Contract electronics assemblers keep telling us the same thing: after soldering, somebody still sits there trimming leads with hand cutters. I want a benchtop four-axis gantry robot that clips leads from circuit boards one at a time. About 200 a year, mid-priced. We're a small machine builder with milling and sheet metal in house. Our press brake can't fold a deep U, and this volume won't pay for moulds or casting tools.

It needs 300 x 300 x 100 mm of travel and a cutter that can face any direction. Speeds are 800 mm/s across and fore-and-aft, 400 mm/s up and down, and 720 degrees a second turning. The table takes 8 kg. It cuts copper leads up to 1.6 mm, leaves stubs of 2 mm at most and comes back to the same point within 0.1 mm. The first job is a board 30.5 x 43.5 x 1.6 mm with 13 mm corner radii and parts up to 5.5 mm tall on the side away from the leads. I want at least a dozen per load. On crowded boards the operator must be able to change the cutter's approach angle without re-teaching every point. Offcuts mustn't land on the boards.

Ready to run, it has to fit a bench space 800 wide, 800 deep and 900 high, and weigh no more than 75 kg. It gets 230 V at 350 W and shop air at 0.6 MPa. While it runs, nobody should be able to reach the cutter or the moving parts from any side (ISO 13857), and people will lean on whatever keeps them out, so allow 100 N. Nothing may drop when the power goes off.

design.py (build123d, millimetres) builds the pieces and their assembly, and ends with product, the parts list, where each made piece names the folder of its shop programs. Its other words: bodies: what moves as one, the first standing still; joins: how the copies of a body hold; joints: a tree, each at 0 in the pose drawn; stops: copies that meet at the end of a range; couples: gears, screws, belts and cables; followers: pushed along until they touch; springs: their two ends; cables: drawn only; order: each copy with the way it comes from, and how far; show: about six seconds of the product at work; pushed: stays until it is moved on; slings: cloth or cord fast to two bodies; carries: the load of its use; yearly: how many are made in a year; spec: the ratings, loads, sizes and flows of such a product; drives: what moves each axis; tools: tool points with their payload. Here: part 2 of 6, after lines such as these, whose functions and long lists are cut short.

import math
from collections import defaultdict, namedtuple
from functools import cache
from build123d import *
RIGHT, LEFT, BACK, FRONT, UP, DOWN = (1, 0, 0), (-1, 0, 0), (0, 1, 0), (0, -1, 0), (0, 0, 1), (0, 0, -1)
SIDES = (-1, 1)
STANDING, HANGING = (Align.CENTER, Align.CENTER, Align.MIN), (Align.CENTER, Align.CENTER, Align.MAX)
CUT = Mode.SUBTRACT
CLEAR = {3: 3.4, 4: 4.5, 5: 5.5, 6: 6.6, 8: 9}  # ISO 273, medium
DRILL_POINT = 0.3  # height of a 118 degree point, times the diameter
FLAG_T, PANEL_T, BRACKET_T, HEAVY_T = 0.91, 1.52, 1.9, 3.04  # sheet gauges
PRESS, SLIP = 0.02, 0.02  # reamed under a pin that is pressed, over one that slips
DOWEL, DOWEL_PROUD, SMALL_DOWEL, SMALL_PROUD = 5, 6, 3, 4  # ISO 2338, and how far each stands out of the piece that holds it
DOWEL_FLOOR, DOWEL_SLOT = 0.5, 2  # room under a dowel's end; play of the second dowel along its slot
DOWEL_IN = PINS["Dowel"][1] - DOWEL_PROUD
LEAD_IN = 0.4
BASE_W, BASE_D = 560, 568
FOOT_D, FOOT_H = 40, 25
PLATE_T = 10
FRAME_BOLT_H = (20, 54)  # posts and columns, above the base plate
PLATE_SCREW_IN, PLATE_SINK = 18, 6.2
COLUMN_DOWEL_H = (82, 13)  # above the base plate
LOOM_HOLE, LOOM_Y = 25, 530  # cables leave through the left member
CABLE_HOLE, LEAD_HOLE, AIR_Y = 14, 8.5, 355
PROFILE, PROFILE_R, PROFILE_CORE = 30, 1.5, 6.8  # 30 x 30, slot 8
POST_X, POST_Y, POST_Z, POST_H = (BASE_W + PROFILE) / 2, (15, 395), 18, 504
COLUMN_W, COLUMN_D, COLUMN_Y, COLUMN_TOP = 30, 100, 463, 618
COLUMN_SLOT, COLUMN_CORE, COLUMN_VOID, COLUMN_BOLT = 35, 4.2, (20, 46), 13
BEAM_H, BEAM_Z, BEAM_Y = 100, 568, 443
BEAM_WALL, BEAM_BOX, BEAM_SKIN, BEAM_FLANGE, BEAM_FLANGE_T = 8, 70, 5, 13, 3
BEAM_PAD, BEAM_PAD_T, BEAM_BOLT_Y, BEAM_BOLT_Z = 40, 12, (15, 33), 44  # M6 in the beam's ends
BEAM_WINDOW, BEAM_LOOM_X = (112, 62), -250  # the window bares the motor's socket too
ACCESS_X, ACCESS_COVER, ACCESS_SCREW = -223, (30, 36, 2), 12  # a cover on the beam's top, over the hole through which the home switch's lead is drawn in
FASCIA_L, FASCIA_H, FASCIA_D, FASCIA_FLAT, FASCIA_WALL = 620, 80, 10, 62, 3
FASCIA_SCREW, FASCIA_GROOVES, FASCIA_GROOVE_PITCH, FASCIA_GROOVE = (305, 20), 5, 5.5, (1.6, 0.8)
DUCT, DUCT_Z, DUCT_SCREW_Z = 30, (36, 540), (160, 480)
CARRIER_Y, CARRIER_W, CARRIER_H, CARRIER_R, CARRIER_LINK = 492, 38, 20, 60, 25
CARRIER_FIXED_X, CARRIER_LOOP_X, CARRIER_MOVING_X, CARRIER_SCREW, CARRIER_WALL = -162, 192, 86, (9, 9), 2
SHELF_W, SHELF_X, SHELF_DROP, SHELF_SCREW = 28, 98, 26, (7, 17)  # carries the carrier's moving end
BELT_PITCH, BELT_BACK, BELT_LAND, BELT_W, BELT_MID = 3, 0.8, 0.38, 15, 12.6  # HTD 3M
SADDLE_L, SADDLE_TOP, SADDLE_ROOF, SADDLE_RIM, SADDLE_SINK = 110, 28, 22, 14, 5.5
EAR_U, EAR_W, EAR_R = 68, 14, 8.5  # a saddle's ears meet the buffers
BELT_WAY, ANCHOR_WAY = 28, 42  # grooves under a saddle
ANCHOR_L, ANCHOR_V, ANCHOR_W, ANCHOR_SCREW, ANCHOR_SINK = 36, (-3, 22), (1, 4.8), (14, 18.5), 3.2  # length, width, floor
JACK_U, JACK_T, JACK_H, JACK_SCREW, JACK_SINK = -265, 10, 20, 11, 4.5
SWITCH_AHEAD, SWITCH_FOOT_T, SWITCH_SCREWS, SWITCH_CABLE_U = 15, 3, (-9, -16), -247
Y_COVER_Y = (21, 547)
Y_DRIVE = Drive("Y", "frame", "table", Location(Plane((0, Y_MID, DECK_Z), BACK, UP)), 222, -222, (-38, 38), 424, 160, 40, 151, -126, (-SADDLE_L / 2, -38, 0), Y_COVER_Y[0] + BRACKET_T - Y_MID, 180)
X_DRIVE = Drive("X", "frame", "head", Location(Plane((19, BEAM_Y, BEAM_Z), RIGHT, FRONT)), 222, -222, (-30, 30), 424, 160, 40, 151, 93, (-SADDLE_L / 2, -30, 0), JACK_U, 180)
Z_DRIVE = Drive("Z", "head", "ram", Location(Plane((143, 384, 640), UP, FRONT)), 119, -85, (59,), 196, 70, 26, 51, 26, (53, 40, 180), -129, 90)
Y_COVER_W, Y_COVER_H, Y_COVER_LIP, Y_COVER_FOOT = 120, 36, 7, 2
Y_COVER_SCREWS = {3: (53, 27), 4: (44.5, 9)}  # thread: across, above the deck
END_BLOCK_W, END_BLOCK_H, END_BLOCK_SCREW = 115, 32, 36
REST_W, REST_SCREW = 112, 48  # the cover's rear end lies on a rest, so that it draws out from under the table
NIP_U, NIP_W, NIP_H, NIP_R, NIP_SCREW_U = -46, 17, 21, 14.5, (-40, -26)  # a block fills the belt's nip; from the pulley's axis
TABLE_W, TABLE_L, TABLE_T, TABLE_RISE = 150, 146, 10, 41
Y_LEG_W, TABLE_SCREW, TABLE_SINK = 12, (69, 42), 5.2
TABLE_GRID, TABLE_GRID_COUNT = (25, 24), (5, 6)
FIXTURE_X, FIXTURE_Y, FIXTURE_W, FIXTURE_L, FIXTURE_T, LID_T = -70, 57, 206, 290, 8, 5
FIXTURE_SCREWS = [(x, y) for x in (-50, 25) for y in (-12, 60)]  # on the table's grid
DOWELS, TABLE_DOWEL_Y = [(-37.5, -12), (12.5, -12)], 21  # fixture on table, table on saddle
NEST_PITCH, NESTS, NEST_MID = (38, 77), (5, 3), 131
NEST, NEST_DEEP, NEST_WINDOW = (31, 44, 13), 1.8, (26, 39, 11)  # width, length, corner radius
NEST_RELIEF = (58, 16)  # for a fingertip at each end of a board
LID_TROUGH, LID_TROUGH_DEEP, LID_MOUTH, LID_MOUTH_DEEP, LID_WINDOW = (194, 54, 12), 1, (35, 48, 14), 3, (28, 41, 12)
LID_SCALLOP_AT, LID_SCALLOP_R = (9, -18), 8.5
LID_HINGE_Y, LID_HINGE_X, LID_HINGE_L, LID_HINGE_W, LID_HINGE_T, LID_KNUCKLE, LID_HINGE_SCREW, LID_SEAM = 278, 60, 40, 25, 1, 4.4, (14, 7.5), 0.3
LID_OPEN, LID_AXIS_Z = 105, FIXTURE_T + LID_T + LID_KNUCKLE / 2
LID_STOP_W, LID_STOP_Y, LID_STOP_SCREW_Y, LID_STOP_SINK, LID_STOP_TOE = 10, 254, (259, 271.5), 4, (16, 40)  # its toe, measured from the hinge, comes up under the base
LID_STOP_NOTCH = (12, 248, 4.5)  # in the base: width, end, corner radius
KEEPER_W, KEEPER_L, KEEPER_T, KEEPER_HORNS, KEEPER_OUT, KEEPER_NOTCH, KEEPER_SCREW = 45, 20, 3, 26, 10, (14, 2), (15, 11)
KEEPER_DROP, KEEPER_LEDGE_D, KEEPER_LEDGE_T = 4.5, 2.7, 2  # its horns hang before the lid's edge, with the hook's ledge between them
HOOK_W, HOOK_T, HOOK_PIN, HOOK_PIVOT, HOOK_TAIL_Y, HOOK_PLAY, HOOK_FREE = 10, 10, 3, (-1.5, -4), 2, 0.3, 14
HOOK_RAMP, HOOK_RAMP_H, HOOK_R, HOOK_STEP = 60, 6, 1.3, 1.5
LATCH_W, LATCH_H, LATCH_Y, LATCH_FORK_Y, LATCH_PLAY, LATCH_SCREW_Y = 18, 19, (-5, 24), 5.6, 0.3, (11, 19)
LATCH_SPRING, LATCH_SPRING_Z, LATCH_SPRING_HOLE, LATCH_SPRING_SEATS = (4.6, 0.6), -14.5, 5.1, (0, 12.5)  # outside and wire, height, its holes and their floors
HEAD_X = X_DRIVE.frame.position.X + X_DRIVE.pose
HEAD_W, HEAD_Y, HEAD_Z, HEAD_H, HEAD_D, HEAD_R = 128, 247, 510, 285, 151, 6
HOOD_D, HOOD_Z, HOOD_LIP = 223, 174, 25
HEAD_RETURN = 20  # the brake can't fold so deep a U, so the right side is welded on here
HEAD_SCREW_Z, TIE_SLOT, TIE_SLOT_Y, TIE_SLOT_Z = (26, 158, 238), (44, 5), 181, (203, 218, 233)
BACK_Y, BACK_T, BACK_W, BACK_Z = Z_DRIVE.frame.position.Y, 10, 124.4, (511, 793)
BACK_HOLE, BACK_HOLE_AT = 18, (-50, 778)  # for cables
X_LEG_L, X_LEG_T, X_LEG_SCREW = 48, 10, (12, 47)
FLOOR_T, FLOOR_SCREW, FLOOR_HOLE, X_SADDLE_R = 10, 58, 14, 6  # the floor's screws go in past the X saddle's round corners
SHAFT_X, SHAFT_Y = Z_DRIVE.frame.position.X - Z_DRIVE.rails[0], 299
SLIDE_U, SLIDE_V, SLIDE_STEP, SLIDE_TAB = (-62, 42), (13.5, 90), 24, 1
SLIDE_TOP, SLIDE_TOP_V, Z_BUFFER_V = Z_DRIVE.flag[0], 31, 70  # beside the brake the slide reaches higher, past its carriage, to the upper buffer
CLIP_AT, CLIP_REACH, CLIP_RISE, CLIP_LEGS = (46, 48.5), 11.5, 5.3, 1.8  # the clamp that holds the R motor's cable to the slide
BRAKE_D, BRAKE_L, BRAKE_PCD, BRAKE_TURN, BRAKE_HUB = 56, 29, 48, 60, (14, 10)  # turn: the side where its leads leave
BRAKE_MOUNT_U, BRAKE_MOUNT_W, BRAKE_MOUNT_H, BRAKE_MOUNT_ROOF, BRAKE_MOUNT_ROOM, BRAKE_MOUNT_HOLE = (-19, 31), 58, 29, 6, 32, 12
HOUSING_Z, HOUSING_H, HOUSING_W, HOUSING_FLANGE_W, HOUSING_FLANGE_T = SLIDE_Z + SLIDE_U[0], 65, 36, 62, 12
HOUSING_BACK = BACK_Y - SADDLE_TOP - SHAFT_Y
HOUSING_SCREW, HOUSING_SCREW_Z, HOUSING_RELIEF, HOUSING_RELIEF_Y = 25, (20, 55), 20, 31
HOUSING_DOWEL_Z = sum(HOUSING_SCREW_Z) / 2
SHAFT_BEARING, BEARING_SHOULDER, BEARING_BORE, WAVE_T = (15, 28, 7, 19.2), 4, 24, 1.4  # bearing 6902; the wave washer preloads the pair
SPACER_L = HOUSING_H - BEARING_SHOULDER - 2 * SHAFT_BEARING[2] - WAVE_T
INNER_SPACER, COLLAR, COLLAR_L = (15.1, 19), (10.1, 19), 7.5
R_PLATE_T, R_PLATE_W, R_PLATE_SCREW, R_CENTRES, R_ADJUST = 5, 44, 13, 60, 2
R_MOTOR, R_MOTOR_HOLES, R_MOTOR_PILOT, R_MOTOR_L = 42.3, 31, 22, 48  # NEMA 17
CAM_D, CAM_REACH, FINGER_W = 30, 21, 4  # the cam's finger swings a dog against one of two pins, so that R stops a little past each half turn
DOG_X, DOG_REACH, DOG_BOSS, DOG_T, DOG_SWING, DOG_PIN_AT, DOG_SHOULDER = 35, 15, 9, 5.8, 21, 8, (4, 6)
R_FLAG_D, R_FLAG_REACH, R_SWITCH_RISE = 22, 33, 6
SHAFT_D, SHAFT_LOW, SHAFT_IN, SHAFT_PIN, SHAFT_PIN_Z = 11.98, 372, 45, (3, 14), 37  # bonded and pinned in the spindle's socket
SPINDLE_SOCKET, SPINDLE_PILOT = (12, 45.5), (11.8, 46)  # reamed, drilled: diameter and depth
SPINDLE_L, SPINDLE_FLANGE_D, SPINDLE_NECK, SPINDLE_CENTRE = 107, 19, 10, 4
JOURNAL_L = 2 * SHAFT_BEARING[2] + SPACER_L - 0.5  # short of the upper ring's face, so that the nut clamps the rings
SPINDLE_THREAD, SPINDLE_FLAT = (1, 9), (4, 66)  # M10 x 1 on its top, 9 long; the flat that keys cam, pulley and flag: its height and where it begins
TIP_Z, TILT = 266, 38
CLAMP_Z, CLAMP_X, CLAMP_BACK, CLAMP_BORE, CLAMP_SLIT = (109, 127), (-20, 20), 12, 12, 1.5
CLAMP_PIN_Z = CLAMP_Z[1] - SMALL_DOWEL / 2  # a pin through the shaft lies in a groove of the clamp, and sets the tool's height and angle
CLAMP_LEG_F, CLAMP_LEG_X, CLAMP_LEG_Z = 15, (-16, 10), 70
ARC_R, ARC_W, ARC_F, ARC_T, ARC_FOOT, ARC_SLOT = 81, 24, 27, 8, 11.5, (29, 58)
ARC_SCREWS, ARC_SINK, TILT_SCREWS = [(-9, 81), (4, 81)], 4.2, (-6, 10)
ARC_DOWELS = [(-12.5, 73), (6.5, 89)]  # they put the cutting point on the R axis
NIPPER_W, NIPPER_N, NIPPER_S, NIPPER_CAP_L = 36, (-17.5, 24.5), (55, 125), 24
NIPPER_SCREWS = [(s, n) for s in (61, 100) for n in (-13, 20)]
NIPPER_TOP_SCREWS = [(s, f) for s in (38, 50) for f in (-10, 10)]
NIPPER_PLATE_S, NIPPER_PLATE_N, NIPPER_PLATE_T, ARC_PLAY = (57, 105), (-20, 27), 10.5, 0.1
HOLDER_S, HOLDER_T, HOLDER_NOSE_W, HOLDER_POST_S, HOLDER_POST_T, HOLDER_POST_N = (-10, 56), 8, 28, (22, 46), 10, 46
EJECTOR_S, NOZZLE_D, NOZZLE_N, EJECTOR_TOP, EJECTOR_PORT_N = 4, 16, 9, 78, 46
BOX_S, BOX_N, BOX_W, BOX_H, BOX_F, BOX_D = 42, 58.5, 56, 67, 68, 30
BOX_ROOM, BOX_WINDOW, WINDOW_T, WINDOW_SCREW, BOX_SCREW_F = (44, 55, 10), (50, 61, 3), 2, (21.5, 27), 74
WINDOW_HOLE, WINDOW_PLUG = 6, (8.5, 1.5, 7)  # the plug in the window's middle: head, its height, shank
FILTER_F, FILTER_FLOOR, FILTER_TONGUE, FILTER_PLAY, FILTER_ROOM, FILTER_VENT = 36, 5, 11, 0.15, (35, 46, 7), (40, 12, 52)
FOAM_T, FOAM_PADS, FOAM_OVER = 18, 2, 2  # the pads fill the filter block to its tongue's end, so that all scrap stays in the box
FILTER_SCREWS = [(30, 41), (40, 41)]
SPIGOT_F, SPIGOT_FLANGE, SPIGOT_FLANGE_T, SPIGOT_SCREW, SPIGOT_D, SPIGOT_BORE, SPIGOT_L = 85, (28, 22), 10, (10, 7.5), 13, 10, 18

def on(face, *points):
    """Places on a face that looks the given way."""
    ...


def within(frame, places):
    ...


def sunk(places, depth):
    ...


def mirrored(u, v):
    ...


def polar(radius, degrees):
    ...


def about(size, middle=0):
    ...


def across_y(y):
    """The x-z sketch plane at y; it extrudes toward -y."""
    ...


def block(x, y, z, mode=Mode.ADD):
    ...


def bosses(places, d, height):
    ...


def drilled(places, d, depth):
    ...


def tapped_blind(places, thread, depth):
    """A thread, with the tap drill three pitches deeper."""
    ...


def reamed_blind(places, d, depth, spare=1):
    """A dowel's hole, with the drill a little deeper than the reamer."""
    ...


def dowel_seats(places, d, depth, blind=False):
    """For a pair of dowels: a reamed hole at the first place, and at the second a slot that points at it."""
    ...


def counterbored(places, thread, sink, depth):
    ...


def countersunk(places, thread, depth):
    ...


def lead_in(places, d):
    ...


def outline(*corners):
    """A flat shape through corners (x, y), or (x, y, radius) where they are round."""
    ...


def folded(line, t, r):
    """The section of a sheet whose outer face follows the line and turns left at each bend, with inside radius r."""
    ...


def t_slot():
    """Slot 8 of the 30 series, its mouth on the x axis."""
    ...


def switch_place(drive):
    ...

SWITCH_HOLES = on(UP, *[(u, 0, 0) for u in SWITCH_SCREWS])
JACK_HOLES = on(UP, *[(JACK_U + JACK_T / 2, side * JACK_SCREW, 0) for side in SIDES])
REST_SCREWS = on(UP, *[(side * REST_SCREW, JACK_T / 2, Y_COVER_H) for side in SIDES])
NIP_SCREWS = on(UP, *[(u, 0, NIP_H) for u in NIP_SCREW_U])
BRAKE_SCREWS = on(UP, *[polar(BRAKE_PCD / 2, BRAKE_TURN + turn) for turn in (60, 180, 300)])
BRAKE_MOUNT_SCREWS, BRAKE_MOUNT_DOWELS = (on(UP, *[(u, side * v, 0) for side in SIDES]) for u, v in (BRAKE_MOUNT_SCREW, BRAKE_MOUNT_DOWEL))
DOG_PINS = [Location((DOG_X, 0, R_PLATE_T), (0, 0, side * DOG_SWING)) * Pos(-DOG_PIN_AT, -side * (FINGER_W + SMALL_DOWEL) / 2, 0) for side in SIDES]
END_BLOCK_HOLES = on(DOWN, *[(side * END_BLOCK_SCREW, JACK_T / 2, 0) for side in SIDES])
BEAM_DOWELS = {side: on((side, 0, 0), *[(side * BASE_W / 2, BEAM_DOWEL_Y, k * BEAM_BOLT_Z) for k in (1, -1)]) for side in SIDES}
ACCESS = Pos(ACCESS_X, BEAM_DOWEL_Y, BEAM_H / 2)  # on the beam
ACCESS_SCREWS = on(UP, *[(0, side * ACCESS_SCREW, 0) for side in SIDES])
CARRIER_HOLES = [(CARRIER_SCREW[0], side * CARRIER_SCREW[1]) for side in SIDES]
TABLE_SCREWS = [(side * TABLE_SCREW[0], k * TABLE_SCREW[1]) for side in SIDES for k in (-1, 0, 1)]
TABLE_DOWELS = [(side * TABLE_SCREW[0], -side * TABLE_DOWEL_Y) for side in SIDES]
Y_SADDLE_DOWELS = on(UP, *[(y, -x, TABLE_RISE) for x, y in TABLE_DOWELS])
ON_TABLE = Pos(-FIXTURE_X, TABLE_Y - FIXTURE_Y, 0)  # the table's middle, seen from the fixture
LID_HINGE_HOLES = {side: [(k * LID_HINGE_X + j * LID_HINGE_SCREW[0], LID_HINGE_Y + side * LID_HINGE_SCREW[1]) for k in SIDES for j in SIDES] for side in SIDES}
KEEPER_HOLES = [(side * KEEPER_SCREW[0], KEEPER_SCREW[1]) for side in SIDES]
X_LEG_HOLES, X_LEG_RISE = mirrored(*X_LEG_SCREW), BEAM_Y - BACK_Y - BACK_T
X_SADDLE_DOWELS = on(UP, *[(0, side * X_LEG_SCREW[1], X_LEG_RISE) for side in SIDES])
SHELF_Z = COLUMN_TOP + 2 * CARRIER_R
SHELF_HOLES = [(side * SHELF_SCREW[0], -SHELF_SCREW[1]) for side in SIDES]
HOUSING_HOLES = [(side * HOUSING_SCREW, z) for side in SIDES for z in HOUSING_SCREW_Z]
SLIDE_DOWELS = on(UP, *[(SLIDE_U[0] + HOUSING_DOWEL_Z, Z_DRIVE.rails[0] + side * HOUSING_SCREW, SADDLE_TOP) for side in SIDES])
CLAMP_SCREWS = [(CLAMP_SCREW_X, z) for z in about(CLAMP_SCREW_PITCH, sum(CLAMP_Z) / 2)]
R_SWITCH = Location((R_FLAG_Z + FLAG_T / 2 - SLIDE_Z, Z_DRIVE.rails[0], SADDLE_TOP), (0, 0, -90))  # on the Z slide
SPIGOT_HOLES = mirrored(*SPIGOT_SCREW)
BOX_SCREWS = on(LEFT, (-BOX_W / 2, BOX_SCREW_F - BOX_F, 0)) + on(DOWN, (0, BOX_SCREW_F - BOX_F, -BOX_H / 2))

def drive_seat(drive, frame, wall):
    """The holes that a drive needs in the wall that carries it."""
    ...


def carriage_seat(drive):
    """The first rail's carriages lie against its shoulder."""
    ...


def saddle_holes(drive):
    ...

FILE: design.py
def saddle_plate(drive, width, corner=0):
    """Its ears reach past the carriages to the buffers. Under it one groove runs along for the belt, and one across for the belt's anchor."""
    end, (near, far) = SADDLE_L / 2, about(EAR_W, drive.rails[-1])
    half = [(end, -width / 2, corner), (end, near, EAR_R), (EAR_U, near, 2), (EAR_U, far, 2), (end, far, EAR_R), (end, width / 2, corner)]
    extrude(Pos(0, 0, SADDLE_RIM) * outline(*half, *[(-u, v, r) for u, v, r in half[::-1]]), amount=SADDLE_TOP - SADDLE_RIM, dir=UP)
    carriage_seat(drive)
    block(about(SADDLE_L), about(BELT_WAY), (SADDLE_RIM, SADDLE_ROOF), CUT)
    block(about(ANCHOR_WAY), about(width), (SADDLE_RIM, SADDLE_ROOF), CUT)


# ================================================================ Made pieces: Y axis, table and fixture
@cache
def make_y_saddle():
    """Its legs reach round the Y cover to the table."""
    with BuildPart() as saddle:
        saddle_plate(Y_DRIVE, TABLE_W)
        for side in SIDES:
            block(about(SADDLE_L), about(Y_LEG_W, side * TABLE_SCREW[0]), (SADDLE_TOP, TABLE_RISE))
        saddle_holes(Y_DRIVE)
        tapped_blind(on(UP, *[(y, x, TABLE_RISE) for x, y in TABLE_SCREWS]), 5, 9)
        reamed_blind(Y_SADDLE_DOWELS, DOWEL - PRESS, DOWEL_IN)
    return saddle.part


@cache
def make_end_block():
    """Origin: on the deck, middle of the outer face."""
    with BuildPart() as piece:
        block(about(END_BLOCK_W), (0, JACK_T), (0, END_BLOCK_H))
        for thread, (x, z) in Y_COVER_SCREWS.items():
            drilled(on(FRONT, *[(side * x, 0, z) for side in SIDES]), thread, JACK_T)
        counterbored(on(FRONT, (0, 0, BELT_MID)), 4, JACK_SINK, JACK_T)
        tapped_blind(END_BLOCK_HOLES, 5, 10)
    return piece.part


@cache
def make_cover_rest():
    """Origin: on the deck, middle of the front face."""
    with BuildPart() as piece:
        block(about(REST_W), (0, JACK_T), (0, Y_COVER_H - BRACKET_T))
        tapped_blind(sunk(REST_SCREWS, BRACKET_T), 3, 7.5)
        tapped_blind(END_BLOCK_HOLES, 5, 10)
    return piece.part


@cache
def make_nip_guard():
    """Lies between the belt's runs, close before the pulley. Origin: on the deck, on the pulley's axis."""
    with BuildPart() as guard:
        with BuildSketch():
            Rectangle(-NIP_U, NIP_W, align=(Align.MAX, Align.CENTER))
            Circle(NIP_R, mode=CUT)
        extrude(amount=NIP_H)
        counterbored(NIP_SCREWS, 3, ANCHOR_SINK, NIP_H)
    return guard.part


@cache
def make_y_cover():
    """Origin: on the deck, under the middle of its front face."""
    half, length = Y_COVER_W / 2, Y_COVER_Y[1] - Y_COVER_Y[0]
    corner = 2 * BRACKET_T + 1  # the lips and the front flange stop short of each other's bends
    low_x, low_z = Y_COVER_SCREWS[4]
    with BuildPart() as cover:
        with BuildSketch(across_y(length)):
            add(folded([(half, Y_COVER_H - Y_COVER_LIP), (half, Y_COVER_H), (-half, Y_COVER_H), (-half, Y_COVER_H - Y_COVER_LIP)], BRACKET_T, BRACKET_T))
        extrude(amount=length - corner)
        with BuildSketch(Plane.YZ):
            add(folded([(length, Y_COVER_H), (0, Y_COVER_H), (0, Y_COVER_FOOT)], BRACKET_T, BRACKET_T))
        extrude(amount=half - corner, both=True)
        block(about(Y_COVER_W), (0, BRACKET_T), (Y_COVER_FOOT, Y_COVER_H - corner))
        for thread, (x, z) in Y_COVER_SCREWS.items():
            drilled(on(FRONT, *[(side * x, 0, z) for side in SIDES]), CLEAR[thread], BRACKET_T)
        for side in SIDES:
            block(about(CLEAR[4], side * low_x), (0, BRACKET_T), (0, low_z), CUT)  # the lower screws sit in open slots
        drilled(within(Pos(0, length - JACK_T, 0), REST_SCREWS), CLEAR[3], BRACKET_T)
    return cover.part


@cache
def make_table():
    """Origin: middle of the top face."""
    with BuildPart() as table:
        with BuildSketch():
            RectangleRounded(TABLE_W, TABLE_L, 2)
        extrude(amount=-TABLE_T)
        counterbored(on(UP, *TABLE_SCREWS), 5, TABLE_SINK, TABLE_T)
        drilled(GridLocations(*TABLE_GRID, *TABLE_GRID_COUNT).locations, 5, TABLE_T)
        drilled(on(UP, *DOWELS), DOWEL - PRESS, TABLE_T)
        dowel_seats(on(DOWN, *[(x, y, -TABLE_T) for x, y in TABLE_DOWELS]), DOWEL, DOWEL_PROUD + DOWEL_FLOOR, blind=True)
    return table.part


def nests(size, z, depth, columns=NESTS[0]):
    with BuildSketch() as pockets:
        with Locations((0, NEST_MID)):
            with GridLocations(*NEST_PITCH, columns, NESTS[1]):
                RectangleRounded(*size)
    extrude(Pos(0, 0, z) * pockets.sketch, amount=-depth, mode=CUT)


@cache
def make_fixture_base():
    """Fifteen boards lie in it, leads up. Origin: underside, middle of the front edge."""
    top, (notch_w, notch_y, notch_r) = ON_TABLE * Pos(0, 0, FIXTURE_T), LID_STOP_NOTCH
    half = [(FIXTURE_W / 2, 0, 2), (FIXTURE_W / 2, FIXTURE_L, 2), (notch_w / 2, FIXTURE_L, 1), (notch_w / 2, notch_y, notch_r)]
    with BuildPart() as base:
        with BuildSketch():
            add(outline(*half, *[(-x, y, r) for x, y, r in half[::-1]]))
            with Locations((0, NEST_MID)):
                with GridLocations(*NEST_PITCH, *NESTS):
                    SlotOverall(*NEST_RELIEF, rotation=90, mode=CUT)
        extrude(amount=FIXTURE_T)
        nests(NEST, FIXTURE_T, NEST_DEEP)
        nests(NEST_WINDOW, FIXTURE_T, FIXTURE_T)
        counterbored(within(top, on(UP, *FIXTURE_SCREWS)), 5, TABLE_SINK, FIXTURE_T)
        dowel_seats(within(top, on(UP, *DOWELS)), DOWEL, FIXTURE_T)
        counterbored(on(UP, *[(0, y, FIXTURE_T) for y in LATCH_SCREW_Y]), 3, ANCHOR_SINK, FIXTURE_T)
        drilled(on(UP, *[(x, y, FIXTURE_T) for x, y in LID_HINGE_HOLES[1]]), 3, FIXTURE_T)
    return base.part


@cache
def make_fixture_lid():
    """Origin: underside, middle of the front edge."""
    with BuildPart() as lid:
        with BuildSketch():
            add(outline((-FIXTURE_W / 2, 0, 2), (FIXTURE_W / 2, 0, 2), (FIXTURE_W / 2, LID_HINGE_Y - LID_SEAM), (-FIXTURE_W / 2, LID_HINGE_Y - LID_SEAM)))
        extrude(amount=LID_T)
        nests(LID_TROUGH, LID_T, LID_TROUGH_DEEP, columns=1)
        nests(LID_MOUTH, LID_T, LID_MOUTH_DEEP)
        with BuildSketch(Plane.XY.offset(LID_T)):
            with Locations((LID_SCALLOP_AT[0], NEST_MID + LID_SCALLOP_AT[1])):
                with GridLocations(*NEST_PITCH, *NESTS):
                    Circle(LID_SCALLOP_R)
        extrude(amount=-LID_MOUTH_DEEP, mode=CUT)
        nests(LID_WINDOW, LID_T, LID_T)
        drilled(on(UP, *[(x, y, LID_T) for x, y in LID_HINGE_HOLES[-1] + KEEPER_HOLES], *[(0, y, LID_T) for y in LID_STOP_SCREW_Y]), 3, LID_T)
    return lid.part


@cache
def make_lid_stop():
    """Hangs under the lid; its toe bears under the base when the lid stands open, past upright. Origin as the base's."""
    start, end = LID_STOP_TOE
    knee = LID_AXIS_Z * math.tan(math.radians(LID_OPEN / 2))

    def toe(along, under, radius):
        """A corner that lies so far before the hinge, and under the base, when the lid is open."""
        y, z, _ = Vector(-along, -LID_AXIS_Z - under).rotate(Axis.Z, LID_OPEN)
        return LID_HINGE_Y + y, LID_AXIS_Z + z, radius

    with BuildPart() as stop:
        with BuildSketch(Plane.YZ):
            add(outline((LID_STOP_Y, 0, 1), toe(knee, 0, 4.5), toe(end, 0, 1), toe(end, FIXTURE_T, 2), toe(start, FIXTURE_T, 4), (LID_HINGE_Y - 2, FIXTURE_T), (LID_STOP_Y, FIXTURE_T)))
        extrude(amount=LID_STOP_W / 2, both=True)
        counterbored(on(DOWN, *[(0, y, 0) for y in LID_STOP_SCREW_Y]), 3, LID_STOP_SINK, FIXTURE_T)
    return stop.part


@cache
def make_hinge_bar():
    """Brings the hinges' fixed leaves level with the lid. Origin: underside, under the hinge line."""
    with BuildPart() as bar:
        block(about(FIXTURE_W), (LID_SEAM, FIXTURE_L - LID_HINGE_Y), (0, LID_T))
        drilled(on(UP, *[(x, y - LID_HINGE_Y, LID_T) for x, y in LID_HINGE_HOLES[1]]), CLEAR[3], LID_T)
    return bar.part


@cache
def make_keeper():
    """Origin: on the lid, middle of its front edge."""
    notch_w, notch_y = KEEPER_NOTCH
    half = [(notch_w / 2, -KEEPER_LEDGE_D, 1.7), (notch_w / 2, -KEEPER_OUT), (KEEPER_HORNS / 2, -KEEPER_OUT, 1), (KEEPER_HORNS / 2, 0, 1.7), (KEEPER_W / 2, 0, 1), (KEEPER_W / 2, KEEPER_L, 1)]
    with BuildPart() as keeper:
        with BuildSketch(Plane.XY.offset(KEEPER_T)):
            add(outline(*half, *[(-x, *rest) for x, *rest in half[::-1]]))
        extrude(amount=-KEEPER_T - KEEPER_DROP)
        block(about(KEEPER_W), (0, KEEPER_L), (-KEEPER_DROP, 0), CUT)
        with BuildSketch(Plane.XY.offset(KEEPER_LEDGE_T - KEEPER_DROP)):
            add(outline((-notch_w / 2, -KEEPER_OUT), (notch_w / 2, -KEEPER_OUT), (notch_w / 2, notch_y, 1.7), (-notch_w / 2, notch_y, 1.7)))
        extrude(amount=KEEPER_T + KEEPER_DROP, mode=CUT)
        countersunk(on(UP, *[(x, y, KEEPER_T) for x, y in KEEPER_HOLES]), 3, KEEPER_T)
    return keeper.part


@cache
def make_latch_block():
    """Origin: under the fixture, middle of its front edge."""
    with BuildPart() as piece:
        block(about(LATCH_W), LATCH_Y, (-LATCH_H, 0))
        block(about(HOOK_W + LATCH_PLAY), (LATCH_Y[0], LATCH_FORK_Y), (-LATCH_H, 0), CUT)
        drilled(on(RIGHT, (LATCH_W / 2, *HOOK_PIVOT)), HOOK_PIN - PRESS, LATCH_W)
        drilled(on(FRONT, (0, 0, LATCH_SPRING_Z)), LATCH_SPRING_HOLE, LATCH_SPRING_SEATS[1])
        tapped_blind(on(UP, *[(0, y, 0) for y in LATCH_SCREW_Y]), 3, 6.5)
    return piece.part


@cache
def make_hook():
    """Its nose lies over the keeper's ledge and plumb over the pivot, so that no pull opens it; pressing its tail lets go. Origin as the latch block's."""
    ledge = FIXTURE_T + LID_T - KEEPER_DROP
    catch, shank, pad = ledge + KEEPER_LEDGE_T + HOOK_PLAY, -KEEPER_LEDGE_D - HOOK_R, ledge - HOOK_STEP
    tip = catch + 0.5
    top, crown = tip + HOOK_RAMP_H, -HOOK_PLAY - HOOK_RAMP_H / math.tan(math.radians(HOOK_RAMP))
    with BuildPart() as hook:
        with BuildSketch(Plane.YZ):
            add(outline((-HOOK_T, -LATCH_H, 1), (HOOK_TAIL_Y, -LATCH_H), (HOOK_TAIL_Y, -HOOK_STEP), (0, -HOOK_STEP, HOOK_R), (0, pad), (shank, pad, HOOK_R), (shank, catch, HOOK_R),
                        (-HOOK_PLAY, catch), (-HOOK_PLAY, tip), (crown, top, 1), (-HOOK_T, top, 1)))
        extrude(amount=HOOK_W / 2, both=True)
        drilled(on(RIGHT, (HOOK_W / 2, *HOOK_PIVOT)), HOOK_PIN + 0.1, HOOK_W)
        drilled(on(BACK, (0, HOOK_TAIL_Y, LATCH_SPRING_Z)), LATCH_SPRING_HOLE, HOOK_TAIL_Y - LATCH_SPRING_SEATS[0])
    return hook.part


@cache
def make_latch_spring():
    outside, wire = LATCH_SPRING
    with BuildPart() as spring:
        with BuildSketch():
            Circle(outside / 2)
            Circle(outside / 2 - wire, mode=CUT)
        extrude(amount=LATCH_SPRING_SEATS[1] - LATCH_SPRING_SEATS[0])
    return spring.part


# ================================================================ Made pieces: bridge
@cache
def column_section():
    with BuildSketch() as section:
        RectangleRounded(COLUMN_W, COLUMN_D, PROFILE_R)
        RectangleRounded(*COLUMN_VOID, 2, mode=CUT)
        with Locations(*[(0, side * COLUMN_SLOT) for side in SIDES]):
            Circle(COLUMN_CORE / 2, mode=CUT)
            with Locations(*[Location((side * COLUMN_W / 2, 0, 0), (0, 0, -90 * side)) for side in SIDES]):
                add(t_slot(), mode=CUT)
    return section.sketch


@cache
def make_right_column():
    """Origin: middle of the foot. The bolts' heads sit inside, on the inner wall."""
    height = COLUMN_TOP - FOOT_H
    with BuildPart() as column:
        with BuildSketch():
            add(column_section())
        extrude(amount=height)
        counterbored(on(RIGHT, *[(COLUMN_W / 2, side * COLUMN_BOLT, PLATE_T + h) for side in SIDES for h in FRAME_BOLT_H]), 8, COLUMN_W / 2, COLUMN_W)
        counterbored(on(RIGHT, *[(COLUMN_W / 2, BEAM_Y + y - COLUMN_Y, BEAM_Z + side * BEAM_BOLT_Z - FOOT_H) for y in BEAM_BOLT_Y for side in SIDES]), 6, COLUMN_W / 2, COLUMN_W)
        for dowels in ([(0, PLATE_T + h) for h in COLUMN_DOWEL_H], [(BEAM_Y + at.position.Y - COLUMN_Y, BEAM_Z + at.position.Z - FOOT_H) for at in BEAM_DOWELS[1]]):
            dowel_seats(on(LEFT, *[(-COLUMN_W / 2, y, z) for y, z in dowels]), DOWEL, COLUMN_W / 2)
        drilled(on(FRONT, *[(FASCIA_SCREW[0] - POST_X, -COLUMN_D / 2, BEAM_Z + side * FASCIA_SCREW[1] - FOOT_H) for side in SIDES]), 4, 9)
        drilled(on(UP, *[(0, side * COLUMN_SLOT, height) for side in SIDES]), 5, 11)
    return column.part


@cache
def make_left_column():
    with BuildPart() as column:
        mirror(make_right_column(), about=Plane.YZ)
        tapped_blind(on(BACK, *[(0, COLUMN_D / 2, z - FOOT_H) for z in DUCT_SCREW_Z]), 4, 7.5)
    return column.part


@cache
def make_column_cap():
    with BuildPart() as cap:
        with BuildSketch():
            RectangleRounded(COLUMN_W, COLUMN_D, PROFILE_R)
            with GridLocations(0, 2 * COLUMN_SLOT, 1, 2):
                Circle(CLEAR[5] / 2, mode=CUT)
        extrude(amount=BRACKET_T)
    return cap.part


@cache
def beam_section(stock=0):
    """A channel for the rails before a closed box. y runs back from the rails' seat, which is extruded with stock on it and milled flat."""
    top = BEAM_H / 2
    face = [(-stock, top - BEAM_FLANGE_T), (-BEAM_FLANGE, top - BEAM_FLANGE_T, 0.5), (-BEAM_FLANGE, top, 1), (BEAM_BOX, top, 2)]
    void = [(BEAM_WALL, top - BEAM_PAD_T, 1), (BEAM_PAD, top - BEAM_PAD_T, 2), (BEAM_PAD, top - BEAM_SKIN, 2), (BEAM_BOX - BEAM_SKIN, top - BEAM_SKIN, 2)]
    with BuildSketch() as section:
        for half, mode in ((face, Mode.ADD), (void, CUT)):
            add(outline(*half, *[(y, -z, *r) for y, z, *r in half[::-1]]), mode=mode)
    return section.sketch

@cache
def make_beam():
    """Origin: middle of the rails' seat."""
    seat = Pos(0, -BEAM_Y, -BEAM_Z) * X_DRIVE.frame
    with BuildPart() as beam:
        with BuildSketch(Plane.YZ):
            add(beam_section())
        extrude(amount=BASE_W / 2, both=True)
        drive_seat(X_DRIVE, seat, BEAM_WALL)
        tapped_blind(within(seat * switch_place(X_DRIVE), SWITCH_HOLES), 3, BEAM_WALL)
        drilled(within(seat, JACK_HOLES), 4, BEAM_WALL)
        drilled([seat * Pos(SWITCH_CABLE_U, X_DRIVE.rails[0], 0)], LEAD_HOLE, BEAM_WALL)
        with BuildSketch(across_y(BEAM_BOX)):
            with Locations((seat.position.X + X_DRIVE.pulley - (BEAM_WINDOW[0] - BEAM_WINDOW[1]) / 2, 0)):
                RectangleRounded(*BEAM_WINDOW, 6)
            with Locations((BEAM_LOOM_X, 0)):
                Circle(LOOM_HOLE / 2)
        extrude(amount=BEAM_SKIN, mode=CUT)
        drilled(on(UP, *[(CARRIER_FIXED_X + x, CARRIER_Y - BEAM_Y + y, BEAM_H / 2) for x, y in CARRIER_HOLES]), 4, BEAM_PAD_T)
        for side, face in zip(SIDES, (LEFT, RIGHT)):
            tapped_blind(on(face, *[(side * BASE_W / 2, y, k * BEAM_BOLT_Z) for y in BEAM_BOLT_Y for k in SIDES]), 6, 17)
            reamed_blind(BEAM_DOWELS[side], DOWEL - PRESS, DOWEL_IN + DOWEL_FLOOR, DOWEL_FLOOR)
        drilled([ACCESS], CABLE_HOLE, BEAM_PAD_T)
        drilled(within(ACCESS, ACCESS_SCREWS), 4, BEAM_PAD_T)
    return beam.part


@cache
def make_access_cover():
    with BuildPart() as cover:
        with BuildSketch():
            RectangleRounded(*ACCESS_COVER)
            with GridLocations(0, 2 * ACCESS_SCREW, 1, 2):
                Circle(CLEAR[4] / 2, mode=CUT)
        extrude(amount=BRACKET_T)
    return cover.part


@cache
def fascia_section():
    top, flat, rib = FASCIA_H / 2, FASCIA_FLAT / 2, FASCIA_SCREW[1]
    half = [(-FASCIA_D, flat, 2), (-FASCIA_WALL, top, 1), (0, top), (0, top - FASCIA_WALL), (-FASCIA_WALL + 1, top - FASCIA_WALL), (FASCIA_WALL - FASCIA_D, flat - 1),
            (FASCIA_WALL - FASCIA_D, rib + 4), (0, rib + 4), (0, rib - 4), (FASCIA_WALL - FASCIA_D, rib - 4, 1)]
    with BuildSketch() as section:
        add(outline(half[0], *[(y, -z, *r) for y, z, *r in half], *half[:0:-1]))
        with Locations((-FASCIA_D, 0)):
            with GridLocations(0, FASCIA_GROOVE_PITCH, 1, FASCIA_GROOVES):
                Rectangle(2 * FASCIA_GROOVE[1], FASCIA_GROOVE[0], mode=CUT)
    return section.sketch


@cache
def make_beam_cover():
    """Origin: middle of the face that lies on the columns."""
    with BuildPart() as cover:
        with BuildSketch(Plane.YZ):
            add(fascia_section())
        extrude(amount=FASCIA_L / 2, both=True)
        drilled(on(FRONT, *[(x, -FASCIA_D, z) for x, z in mirrored(*FASCIA_SCREW)]), CLEAR[4], FASCIA_D)
    return cover.part


@cache
def make_x_saddle():
    """Its legs reach over and under the beam's cover to the head."""
    with BuildPart() as saddle:
        saddle_plate(X_DRIVE, 2 * X_LEG_SCREW[1] + X_LEG_T, X_SADDLE_R)
        for side in SIDES:
            block(about(X_LEG_L), about(X_LEG_T, side * X_LEG_SCREW[1]), (SADDLE_TOP, X_LEG_RISE))
        saddle_holes(X_DRIVE)
        tapped_blind(on(UP, *[(u, v, X_LEG_RISE) for u, v in X_LEG_HOLES]), 5, 13)
        reamed_blind(X_SADDLE_DOWELS, DOWEL - PRESS, DOWEL_IN)
    return saddle.part


@cache
def make_carrier_shelf():
    """Origin: top face, on the back plate."""
    reach = CARRIER_Y + CARRIER_W / 2 - BACK_Y - BACK_T
    with BuildPart() as shelf:
        with BuildSketch(Plane.YZ):
            add(folded([(reach, 0), (0, 0), (0, -SHELF_DROP)], HEAVY_T, HEAVY_T))
        extrude(amount=SHELF_W / 2, both=True)
        drilled(on(FRONT, *[(x, 0, z) for x, z in SHELF_HOLES]), CLEAR[4], HEAVY_T)
        drilled(on(UP, *[(CARRIER_MOVING_X + x - SHELF_X, CARRIER_Y + y - BACK_Y - BACK_T, 0) for x, y in CARRIER_HOLES]), CLEAR[4], HEAVY_T)
    return shelf.part


# ================================================================ Made pieces: head
@cache
def make_back_plate():
    """Carries the Z drive. Origin: front face, middle of the lower edge."""
    low, high = BACK_Z
    seat = Pos(-HEAD_X, -BACK_Y, -low) * Z_DRIVE.frame
    with BuildPart() as plate:
        with BuildSketch(across_y(BACK_T)):
            with Locations((0, (high - low) / 2)):
                Rectangle(BACK_W, high - low)
            with Locations((BACK_HOLE_AT[0], BACK_HOLE_AT[1] - low)):
                Circle(BACK_HOLE / 2, mode=CUT)
        extrude(amount=BACK_T)
        drive_seat(Z_DRIVE, seat, BACK_T)
        counterbored(on(FRONT, *[(x, 0, BEAM_Z + z - low) for x, z in X_LEG_HOLES]), 5, TABLE_SINK, BACK_T)
        dowel_seats(on(FRONT, *[(0, 0, BEAM_Z + side * X_LEG_SCREW[1] - low) for side in SIDES]), DOWEL, BACK_T)
        drilled(within(seat * Pos(Z_DRIVE.pulley, 0, 0), BRAKE_MOUNT_SCREWS), 4, BACK_T)
        drilled(within(seat * Pos(Z_DRIVE.pulley, 0, 0), BRAKE_MOUNT_DOWELS), SMALL_DOWEL - PRESS, BACK_T)
        drilled(on(FRONT, *[(side * FLOOR_SCREW, 0, FLOOR_T / 2) for side in SIDES]), CLEAR[4], BACK_T)
        drilled(on(FRONT, *[(SHELF_X + x - HEAD_X, 0, SHELF_Z + z - low) for x, z in SHELF_HOLES]), 4, BACK_T)
        for side, face in zip(SIDES, (LEFT, RIGHT)):
            tapped_blind(on(face, *[(side * BACK_W / 2, BACK_T / 2, HEAD_Z + z - low) for z in HEAD_SCREW_Z]), 4, 7.6)
    return plate.part


@cache
def make_head_floor():
    """Origin: underside, middle of the rear edge."""
    front, r = HEAD_Y + PANEL_T - BACK_Y, HEAD_R - PANEL_T + 0.5
    shaft = on(DOWN, (SHAFT_X - HEAD_X, SHAFT_Y - BACK_Y))
    with BuildPart() as floor:
        with BuildSketch():
            add(outline((-BACK_W / 2, 0), (-BACK_W / 2, front, r), (BACK_W / 2, front, r), (BACK_W / 2, 0)))
        extrude(amount=FLOOR_T)
        drilled(shaft, FLOOR_HOLE, FLOOR_T)
        lead_in(shaft, FLOOR_HOLE)
        counterbored(on(DOWN, (Z_DRIVE.frame.position.X - HEAD_X, -BELT_MID)), 4, JACK_SINK, FLOOR_T)
        tapped_blind(on(BACK, *[(side * FLOOR_SCREW, 0, FLOOR_T / 2) for side in SIDES]), 4, 11.5)
        tapped_blind(on(FRONT, (0, front, FLOOR_T / 2)), 3, 7.5)
    return floor.part


@cache
def head_flank():
    """A side of the head, from behind the front corner; its hood reaches over the Z motor."""
    with BuildSketch() as flank:
        add(outline((HEAD_RETURN, 0), (HEAD_D, 0), (HEAD_D, HOOD_Z, 3), (HOOD_D, HOOD_Z), (HOOD_D, HEAD_H), (HEAD_RETURN, HEAD_H)))
        with Locations(*[(BACK_Y + BACK_T / 2 - HEAD_Y, z) for z in HEAD_SCREW_Z]):
            Circle(CLEAR[4] / 2, mode=CUT)
    return flank.sketch


@cache
def make_head_cover():
    """The front and the left side. Origin: front face, middle of the lower edge."""
    half = HEAD_W / 2
    with BuildPart() as cover:
        with BuildSketch():
            add(folded([(-half, HEAD_RETURN), (-half, 0), (half, 0), (half, HEAD_RETURN)], PANEL_T, HEAD_R - PANEL_T))
        extrude(amount=HEAD_H)
        with BuildSketch(Plane.YZ.offset(-half)):
            add(head_flank())
            with Locations(*[(TIE_SLOT_Y, z) for z in TIE_SLOT_Z]):
                RectangleRounded(*TIE_SLOT, 1, mode=CUT)
        extrude(amount=PANEL_T)
        drilled(on(FRONT, (0, 0, BACK_Z[0] + FLOOR_T / 2 - HEAD_Z)), CLEAR[3], PANEL_T)
    return cover.part


@cache
def make_head_side():
    """Welded to the head cover and ground flush. Origin as the cover's."""
    with BuildPart() as side:
        with BuildSketch(Plane.YZ.offset(HEAD_W / 2)):
            add(head_flank())
        extrude(amount=-PANEL_T)
    return side.part


@cache
def make_head_top():
    """Welded into the head cover. Origin: top face, over the cover's origin."""
    half, r = HEAD_W / 2 - PANEL_T, HEAD_R - PANEL_T
    with BuildPart() as top:
        with BuildSketch(Plane.YZ):
            add(folded([(HOOD_D, -HOOD_LIP), (HOOD_D, 0), (PANEL_T, 0)], PANEL_T, PANEL_T))
        extrude(amount=half, both=True)
        fillet(top.edges().filter_by(Axis.Z).group_by(Axis.Y)[0], r)
    return top.part


@cache
def make_z_slide():
    (low, high), (near, far), tab = SLIDE_U, SLIDE_V, ANCHOR_L / 2
    with BuildPart() as slide:
        with BuildSketch(Plane.XY.offset(SADDLE_RIM)):
            add(outline((low, near), (-tab, near, 4.5), (-tab, SLIDE_TAB, 2), (tab, SLIDE_TAB, 2), (tab, near, 4.5), (high, near),
                        (high, SLIDE_TOP_V, 4.5), (SLIDE_TOP, SLIDE_TOP_V), (SLIDE_TOP, far), (low, far)))
        extrude(amount=SADDLE_TOP - SADDLE_RIM)
        carriage_seat(Z_DRIVE)
        block((low, SLIDE_TOP), (SLIDE_TAB, SLIDE_STEP), (SADDLE_RIM, SADDLE_ROOF), CUT)
        saddle_holes(Z_DRIVE)
        drilled(on(UP, *[(low + z, Z_DRIVE.rails[0] + x, SADDLE_TOP) for x, z in HOUSING_HOLES], (*CLIP_AT, SADDLE_TOP)), 5, SADDLE_TOP)
        drilled(SLIDE_DOWELS, DOWEL - PRESS, SADDLE_TOP)
        tapped_blind(within(R_SWITCH, SWITCH_HOLES), 3, 8)
    return slide.part


@cache
def make_brake_mount():
    """Bridges the Z pulley, and is open toward the belt. Origin: on the back plate, on the motor's axis."""
    (low, high), room, top = BRAKE_MOUNT_U, BRAKE_MOUNT_ROOM / 2, Pos(0, 0, BRAKE_MOUNT_H)
    with BuildPart() as mount:
        with BuildSketch():
            with Locations(((low + high) / 2, 0)):
                RectangleRounded(high - low, BRAKE_MOUNT_W, 2)
        extrude(amount=BRAKE_MOUNT_H)
        with BuildSketch():
            add(outline((low, -room), (room, -room, 9), (room, room, 9), (low, room)))
        extrude(amount=BRAKE_MOUNT_H - BRAKE_MOUNT_ROOF, mode=CUT)
        drilled([top], BRAKE_MOUNT_HOLE, BRAKE_MOUNT_ROOF)
        counterbored(within(top, BRAKE_MOUNT_SCREWS), 4, PLATE_SINK, BRAKE_MOUNT_H)
        tapped_blind(within(top, BRAKE_SCREWS), 3, 10.5)
        dowel_seats([at * Rot(180, 0, 0) for at in BRAKE_MOUNT_DOWELS], SMALL_DOWEL, SMALL_PROUD + DOWEL_FLOOR, blind=True)
    return mount.part


@cache
def make_friction_plate():
    """The brake's disc bears on it."""
    with BuildPart() as plate:
        with BuildSketch():
            Circle(BRAKE_D / 2)
            Circle((BRAKE_HUB[0] + 1) / 2, mode=CUT)
            with Locations(*[at.position for at in BRAKE_SCREWS]):
                Circle(CLEAR[3] / 2, mode=CUT)
        extrude(amount=BRACKET_T)
    return plate.part


@cache
def make_r_housing():
    """Origin: on the shaft's axis, at the underside."""
    flange, top = HOUSING_BACK - HOUSING_FLANGE_T, on(UP, (0, 0, HOUSING_H))
    with BuildPart() as housing:
        block(about(HOUSING_W), (-HOUSING_W / 2, flange), (0, HOUSING_H))
        block(about(HOUSING_FLANGE_W), (flange, HOUSING_BACK), (0, HOUSING_H))
        drilled(top, SHAFT_BEARING[1], HOUSING_H - BEARING_SHOULDER)
        drilled(top, BEARING_BORE, HOUSING_H)
        lead_in(top, SHAFT_BEARING[1])
        drilled(on(UP, (0, HOUSING_RELIEF_Y, HOUSING_H)), HOUSING_RELIEF, HOUSING_H)
        tapped_blind(on(UP, *[(x, y, HOUSING_H) for x, y in mirrored(R_PLATE_SCREW, R_PLATE_SCREW)]), 4, 8.5)
        drilled(on(FRONT, *[(x, flange, z) for x, z in HOUSING_HOLES]), CLEAR[5], HOUSING_FLANGE_T)
        dowel_seats(on(BACK, *[(side * HOUSING_SCREW, HOUSING_BACK, HOUSING_DOWEL_Z) for side in SIDES]), DOWEL, HOUSING_FLANGE_T)
    return housing.part


@cache
def make_r_motor_plate():
    """Shuts the bearings in and carries the R motor in slots. Origin: on the shaft's axis, at the underside."""
    with BuildPart() as plate:
        with BuildSketch():
            with Locations(((R_CENTRES + (R_PLATE_W - HOUSING_W) / 2) / 2, 0)):
                RectangleRounded(R_CENTRES + (R_PLATE_W + HOUSING_W) / 2, R_PLATE_W, 3)
            Circle(BEARING_BORE / 2, mode=CUT)
            with Locations((R_CENTRES, 0)):
                SlotCenterToCenter(R_ADJUST, R_MOTOR_PILOT + 0.2, mode=CUT)
                with GridLocations(R_MOTOR_HOLES, R_MOTOR_HOLES, 2, 2):
                    SlotCenterToCenter(R_ADJUST, CLEAR[3], mode=CUT)
        extrude(amount=R_PLATE_T)
        countersunk(on(UP, *[(x, y, R_PLATE_T) for x, y in mirrored(R_PLATE_SCREW, R_PLATE_SCREW)]), 4, R_PLATE_T)
        drilled(on(UP, (DOG_X, 0, R_PLATE_T)), 3, R_PLATE_T)
        drilled(DOG_PINS, SMALL_DOWEL - PRESS, R_PLATE_T)
    return plate.part


def sleeve(bore, outside, length):
    with BuildPart() as piece:
        Cylinder(outside / 2, length, align=STANDING)
        Hole(bore / 2)
    return piece.part


@cache
def make_inner_spacer():
    return sleeve(*INNER_SPACER, SPACER_L)


@cache
def make_pulley_collar():
    return sleeve(*COLLAR, COLLAR_L)


@cache
def make_r_spindle():
    """Origin: on the axis, at the bearing shoulder."""
    mouth = on(DOWN, (0, 0, -BEARING_SHOULDER))
    with BuildPart() as spindle:
        Cylinder(SHAFT_BEARING[0] / 2, JOURNAL_L, align=STANDING)
        chamfer(spindle.edges().group_by(Axis.Z)[-1], LEAD_IN)
        Cylinder(SPINDLE_NECK / 2, SPINDLE_L, align=STANDING)
        chamfer(spindle.edges().group_by(Axis.Z)[-1], LEAD_IN)
        Cylinder(SPINDLE_FLANGE_D / 2, BEARING_SHOULDER, align=HANGING)
        drilled(mouth, *SPINDLE_SOCKET)
        drilled(mouth, *SPINDLE_PILOT)
        with Locations(*sunk(mouth, SPINDLE_PILOT[1])):
            Cone(0, SPINDLE_PILOT[0] / 2, SPINDLE_PILOT[0] * DRILL_POINT, align=HANGING, mode=CUT)
        lead_in(mouth, SPINDLE_SOCKET[0])
        drilled(on(RIGHT, (SPINDLE_FLANGE_D / 2, 0, SHAFT_PIN_Z - BEARING_SHOULDER)), SHAFT_PIN[0], SPINDLE_FLANGE_D)
        with Locations((0, 0, SPINDLE_L)):
            Cone(0, SPINDLE_CENTRE / 2, SPINDLE_CENTRE / 2, align=HANGING, mode=CUT)
        block((SPINDLE_FLAT[0], SHAFT_D), about(SHAFT_D), (SPINDLE_FLAT[1], SPINDLE_L), CUT)
    return spindle.part


@cache
def make_tool_shaft():
    """Origin: on the axis, at the mouth of the spindle's socket."""
    with BuildPart() as shaft:
        with BuildSketch(Plane.XY.offset(SHAFT_IN)):
            Circle(SHAFT_D / 2)
        extrude(amount=SHAFT_LOW - HOUSING_Z - SHAFT_IN)
        chamfer(shaft.edges().filter_by(GeomType.CIRCLE), LEAD_IN)
        drilled(on(RIGHT, (SHAFT_D / 2, 0, SHAFT_PIN_Z)), SHAFT_PIN[0], SHAFT_D)
        drilled(on(BACK, (0, SHAFT_D / 2, TIP_Z + CLAMP_PIN_Z - HOUSING_Z)), SMALL_DOWEL - PRESS, SHAFT_D)
    return shaft.part


def keyed_bore(play=0.1):
    """A hole that fits the spindle's neck and its flat."""
    with BuildSketch() as bore:
        Circle(SPINDLE_NECK / 2 + play)
        with Locations((SPINDLE_FLAT[0] + play, 0)):
            Rectangle(SPINDLE_NECK, SPINDLE_NECK, align=(Align.MIN, Align.CENTER), mode=CUT)
    return bore.sketch


@cache
def make_r_flag():
    """Shades the switch for half a turn. Past its far edge R can go only to the stop; homing that meets the stop turns back."""
    with BuildPart() as flag:
        with BuildSketch():
            Circle(R_FLAG_REACH)
            Rectangle(R_FLAG_REACH, 2 * R_FLAG_REACH, align=(Align.MAX, Align.CENTER), mode=CUT)
            Circle(R_FLAG_D / 2)
            add(keyed_bore(), mode=CUT)
        extrude(amount=FLAG_T)
    return flag.part


def finger(boss, reach):
    """A round boss with a round-ended finger along x."""
    with BuildSketch() as shape:
        Circle(boss / 2)
        with Locations((reach / 2, 0)):
            SlotCenterToCenter(reach, FINGER_W)
        fillet(shape.vertices().filter_by(lambda corner: 0 < corner.X < boss / 2 and abs(corner.Y) > 1), 1.7)
    return shape.sketch


@cache
def make_stop_cam():
    with BuildPart() as cam:
        with BuildSketch():
            add(finger(CAM_D, CAM_REACH))
            add(keyed_bore(), mode=CUT)
        extrude(amount=HEAVY_T)
    return cam.part


@cache
def make_stop_dog():
    with BuildPart() as dog:
        with BuildSketch():
            add(finger(DOG_BOSS, DOG_REACH))
            Circle((DOG_SHOULDER[0] + 0.1) / 2, mode=CUT)
        extrude(amount=DOG_T)
    return dog.part


# ================================================================ Made pieces: tool. Their origin is the cutting point, unless another is named
@cache
def make_shaft_clamp():
    with BuildPart() as clamp:
        block(CLAMP_X, (-CLAMP_BACK, CLAMP_LEG_F), CLAMP_Z)
        block(CLAMP_LEG_X, (CLAMP_LEG_F, ARC_F), (CLAMP_LEG_Z, CLAMP_Z[1]))
        drilled(on(UP, (0, 0, CLAMP_Z[1])), CLAMP_BORE, CLAMP_Z[1] - CLAMP_Z[0])
        lead_in(on(UP, (0, 0, CLAMP_Z[1])), CLAMP_BORE)
        block((0, CLAMP_X[1]), about(CLAMP_SLIT), CLAMP_Z, CUT)
        block(about(SMALL_DOWEL + 2 * SLIP), (-CLAMP_BACK, ARC_F), (CLAMP_PIN_Z - SMALL_DOWEL / 2, CLAMP_Z[1]), CUT)
        drilled(on(FRONT, *[(x, -CLAMP_BACK, z) for x, z in CLAMP_SCREWS]), CLEAR[4], CLAMP_BACK)
        drilled(on(BACK, *[(x, CLAMP_LEG_F, z) for x, z in CLAMP_SCREWS]), 4, CLAMP_LEG_F)
        drilled(on(BACK, *[(x, ARC_F, z) for x, z in ARC_DOWELS]), SMALL_DOWEL - PRESS, ARC_F - CLAMP_LEG_F)
        drilled(on(BACK, *[(x, ARC_F, z) for x, z in ARC_SCREWS]), 4, ARC_F - CLAMP_LEG_F)
    return clamp.part


@cache
def make_tilt_arc():
    """Its centre is the cutting point, so that tilting the nipper doesn't move the cut."""
    with BuildPart() as arc:
        with BuildSketch(across_y(ARC_F + ARC_T)) as face:
            Circle(ARC_R + ARC_W / 2)
            Circle(ARC_R - ARC_W / 2, mode=CUT)
            with Locations((CLAMP_LEG_X[0], ARC_FOOT)):
                Rectangle(2 * ARC_R, 2 * ARC_R, align=Align.MIN, mode=Mode.INTERSECT)
            fillet(face.vertices(), 2)
        extrude(amount=ARC_T)
        with BuildSketch(across_y(ARC_F + ARC_T)):
            with BuildLine(mode=Mode.PRIVATE) as track:
                CenterArc((0, 0), ARC_R, ARC_SLOT[0], ARC_SLOT[1] - ARC_SLOT[0])
            SlotArc(track.edge(), CLEAR[4])
        extrude(amount=ARC_T, mode=CUT)
        counterbored(on(BACK, *[(x, ARC_F + ARC_T, z) for x, z in ARC_SCREWS]), 4, ARC_SINK, ARC_T)
        dowel_seats(on(FRONT, *[(x, ARC_F, z) for x, z in ARC_DOWELS]), SMALL_DOWEL, SMALL_PROUD + DOWEL_FLOOR, blind=True)
    return arc.part


@cache
def make_nipper_plate():
    """Slides on the arc in its groove."""
    back, face = NIPPER_W / 2, NIPPER_W / 2 + NIPPER_PLATE_T
    with BuildPart() as plate:
        block(NIPPER_PLATE_S, (back, face), NIPPER_PLATE_N)
        with BuildSketch(across_y(face)):
            Circle(ARC_R + ARC_W / 2 + ARC_PLAY)
            Circle(ARC_R - ARC_W / 2 - ARC_PLAY, mode=CUT)
        extrude(amount=face - ARC_F, mode=CUT)
        drilled(on(BACK, *[(s, face, n) for s, n in NIPPER_SCREWS]), CLEAR[3], NIPPER_PLATE_T)
        drilled(on(BACK, *[(s, face, n) for s, n in (polar(ARC_R, angle) for angle in TILT_SCREWS)]), 4, NIPPER_PLATE_T)
    return plate.part


@cache
def make_nozzle_holder():
    """Lies on the nipper and carries the ejector and the scrap box."""
    low, top, nose, half = NIPPER_N[1], NIPPER_N[1] + HOLDER_T, HOLDER_NOSE_W / 2, NIPPER_W / 2
    with BuildPart() as holder:
        with BuildSketch(Plane.XY.offset(low)):
            add(outline((HOLDER_S[0], -nose, 6), (HOLDER_POST_S[0], -half), (HOLDER_S[1], -half, 2), (HOLDER_S[1], half, 2), (HOLDER_POST_S[1], half, 4.5), (HOLDER_POST_S[1], FILTER_F),
                        (HOLDER_POST_S[0], FILTER_F), (HOLDER_POST_S[0], half, 4.5), (HOLDER_S[0], nose, 6)))
        extrude(amount=HOLDER_T)
        block(HOLDER_POST_S, (FILTER_F - HOLDER_POST_T, FILTER_F), (top, HOLDER_POST_N))
        drilled(on(UP, (EJECTOR_S, 0, top)), NOZZLE_D + SLIP, HOLDER_T)
        lead_in(on(UP, (EJECTOR_S, 0, top)), NOZZLE_D + SLIP)
        counterbored(on(UP, *[(s, f, top) for s, f in NIPPER_TOP_SCREWS]), 3, ANCHOR_SINK, HOLDER_T)
        drilled(on(LEFT, (HOLDER_S[0], 0, low + HOLDER_T / 2)), 4, EJECTOR_S - HOLDER_S[0])
        drilled(on(BACK, *[(s, FILTER_F, n) for s, n in FILTER_SCREWS]), 3, HOLDER_POST_T)
    return holder.part


@cache
def make_filter_block():
    """The air leaves through the foam in it. Origin: middle of the face that the scrap box seats on."""
    back, (width, height, r) = FILTER_F - BOX_F, BOX_ROOM
    with BuildPart() as piece:
        block(about(BOX_W), (back, 0), about(BOX_H))
        with BuildSketch(across_y(FILTER_TONGUE)):
            RectangleRounded(width - 2 * FILTER_PLAY, height - 2 * FILTER_PLAY, r - FILTER_PLAY)
        extrude(amount=FILTER_TONGUE)
        with BuildSketch(across_y(FILTER_TONGUE)):
            RectangleRounded(*FILTER_ROOM)
        extrude(amount=FILTER_TONGUE - back - FILTER_FLOOR, mode=CUT)
        with BuildSketch(Plane.YZ.offset(BOX_W / 2)):
            with Locations((FILTER_VENT[2] - BOX_F, 0)):
                RectangleRounded(FILTER_VENT[1], FILTER_VENT[0], 3.5)
        extrude(amount=-BOX_W / 4, mode=CUT)
        drilled(on(FRONT, *[(s - BOX_S, back, n - BOX_N) for s, n in FILTER_SCREWS]), CLEAR[3], FILTER_FLOOR)
        drilled(BOX_SCREWS, 3, BOX_W / 4)
    return piece.part


@cache
def make_scrap_box():
    """Comes off its two screws to be emptied. Origin: middle of its open back."""
    with BuildPart() as box:
        with BuildSketch(across_y(BOX_D)):
            RectangleRounded(BOX_W, BOX_H, 1)
            RectangleRounded(*BOX_ROOM, mode=CUT)
        extrude(amount=BOX_D)
        with BuildSketch(across_y(BOX_D)):
            RectangleRounded(BOX_WINDOW[0] + 0.6, BOX_WINDOW[1] + 0.6, BOX_WINDOW[2] + 0.3)
        extrude(amount=WINDOW_T, mode=CUT)
        tapped_blind(on(BACK, *[(x, BOX_D - WINDOW_T, z) for x, z in mirrored(*WINDOW_SCREW)]), 3, 7)
        wall = (BOX_H - BOX_ROOM[1]) / 2
        drilled(on(UP, (0, SPIGOT_F - BOX_F, BOX_H / 2)), SPIGOT_BORE, wall)
        drilled(on(UP, *[(x, SPIGOT_F - BOX_F + y, BOX_H / 2) for x, y in SPIGOT_HOLES]), 3, wall + 1)
        drilled(BOX_SCREWS, CLEAR[3], wall)
    return box.part


@cache
def make_box_window():
    with BuildPart() as window:
        with BuildSketch():
            RectangleRounded(*BOX_WINDOW)
            Circle(WINDOW_HOLE / 2, mode=CUT)
            with Locations(*mirrored(*WINDOW_SCREW)):
                Circle(CLEAR[3] / 2, mode=CUT)
        extrude(amount=WINDOW_T)
    return window.part


@cache
def make_hose_spigot():
    """For suction hose of 12 bore. Origin: middle of the underside."""
    with BuildPart() as spigot:
        with BuildSketch():
            RectangleRounded(*SPIGOT_FLANGE, 1.5)
        extrude(amount=SPIGOT_FLANGE_T)
        bosses([Pos(0, 0, SPIGOT_FLANGE_T)], SPIGOT_D, SPIGOT_L)
        chamfer(spigot.edges().sort_by(Axis.Z)[-1], LEAD_IN)
        drilled(on(DOWN, (0, 0, 0)), SPIGOT_BORE, SPIGOT_FLANGE_T + SPIGOT_L)
        drilled(on(DOWN, *SPIGOT_HOLES), CLEAR[3], SPIGOT_FLANGE_T)
    return spigot.part


@cache
def make_filter_foam():
    width, height, r = FILTER_ROOM
    with BuildPart() as foam:
        with BuildSketch():
            RectangleRounded(width + FOAM_OVER, height + FOAM_OVER, r + FOAM_OVER / 2)
        extrude(amount=FOAM_T)
    return foam.part


# ================================================================ Made pieces: guard and door
@cache
def profile_section():
    with BuildSketch() as section:
        RectangleRounded(PROFILE, PROFILE, PROFILE_R)
        Circle(PROFILE_CORE / 2, mode=CUT)
        with Locations(*[Rot(0, 0, turn) * Pos(0, PROFILE / 2, 0) for turn in range(0, 360, 90)]):
            add(t_slot(), mode=CUT)
    return section.sketch


def profile(length):
    with BuildPart() as bar:
        with BuildSketch():
            add(profile_section())
        extrude(amount=length)
    return bar.part
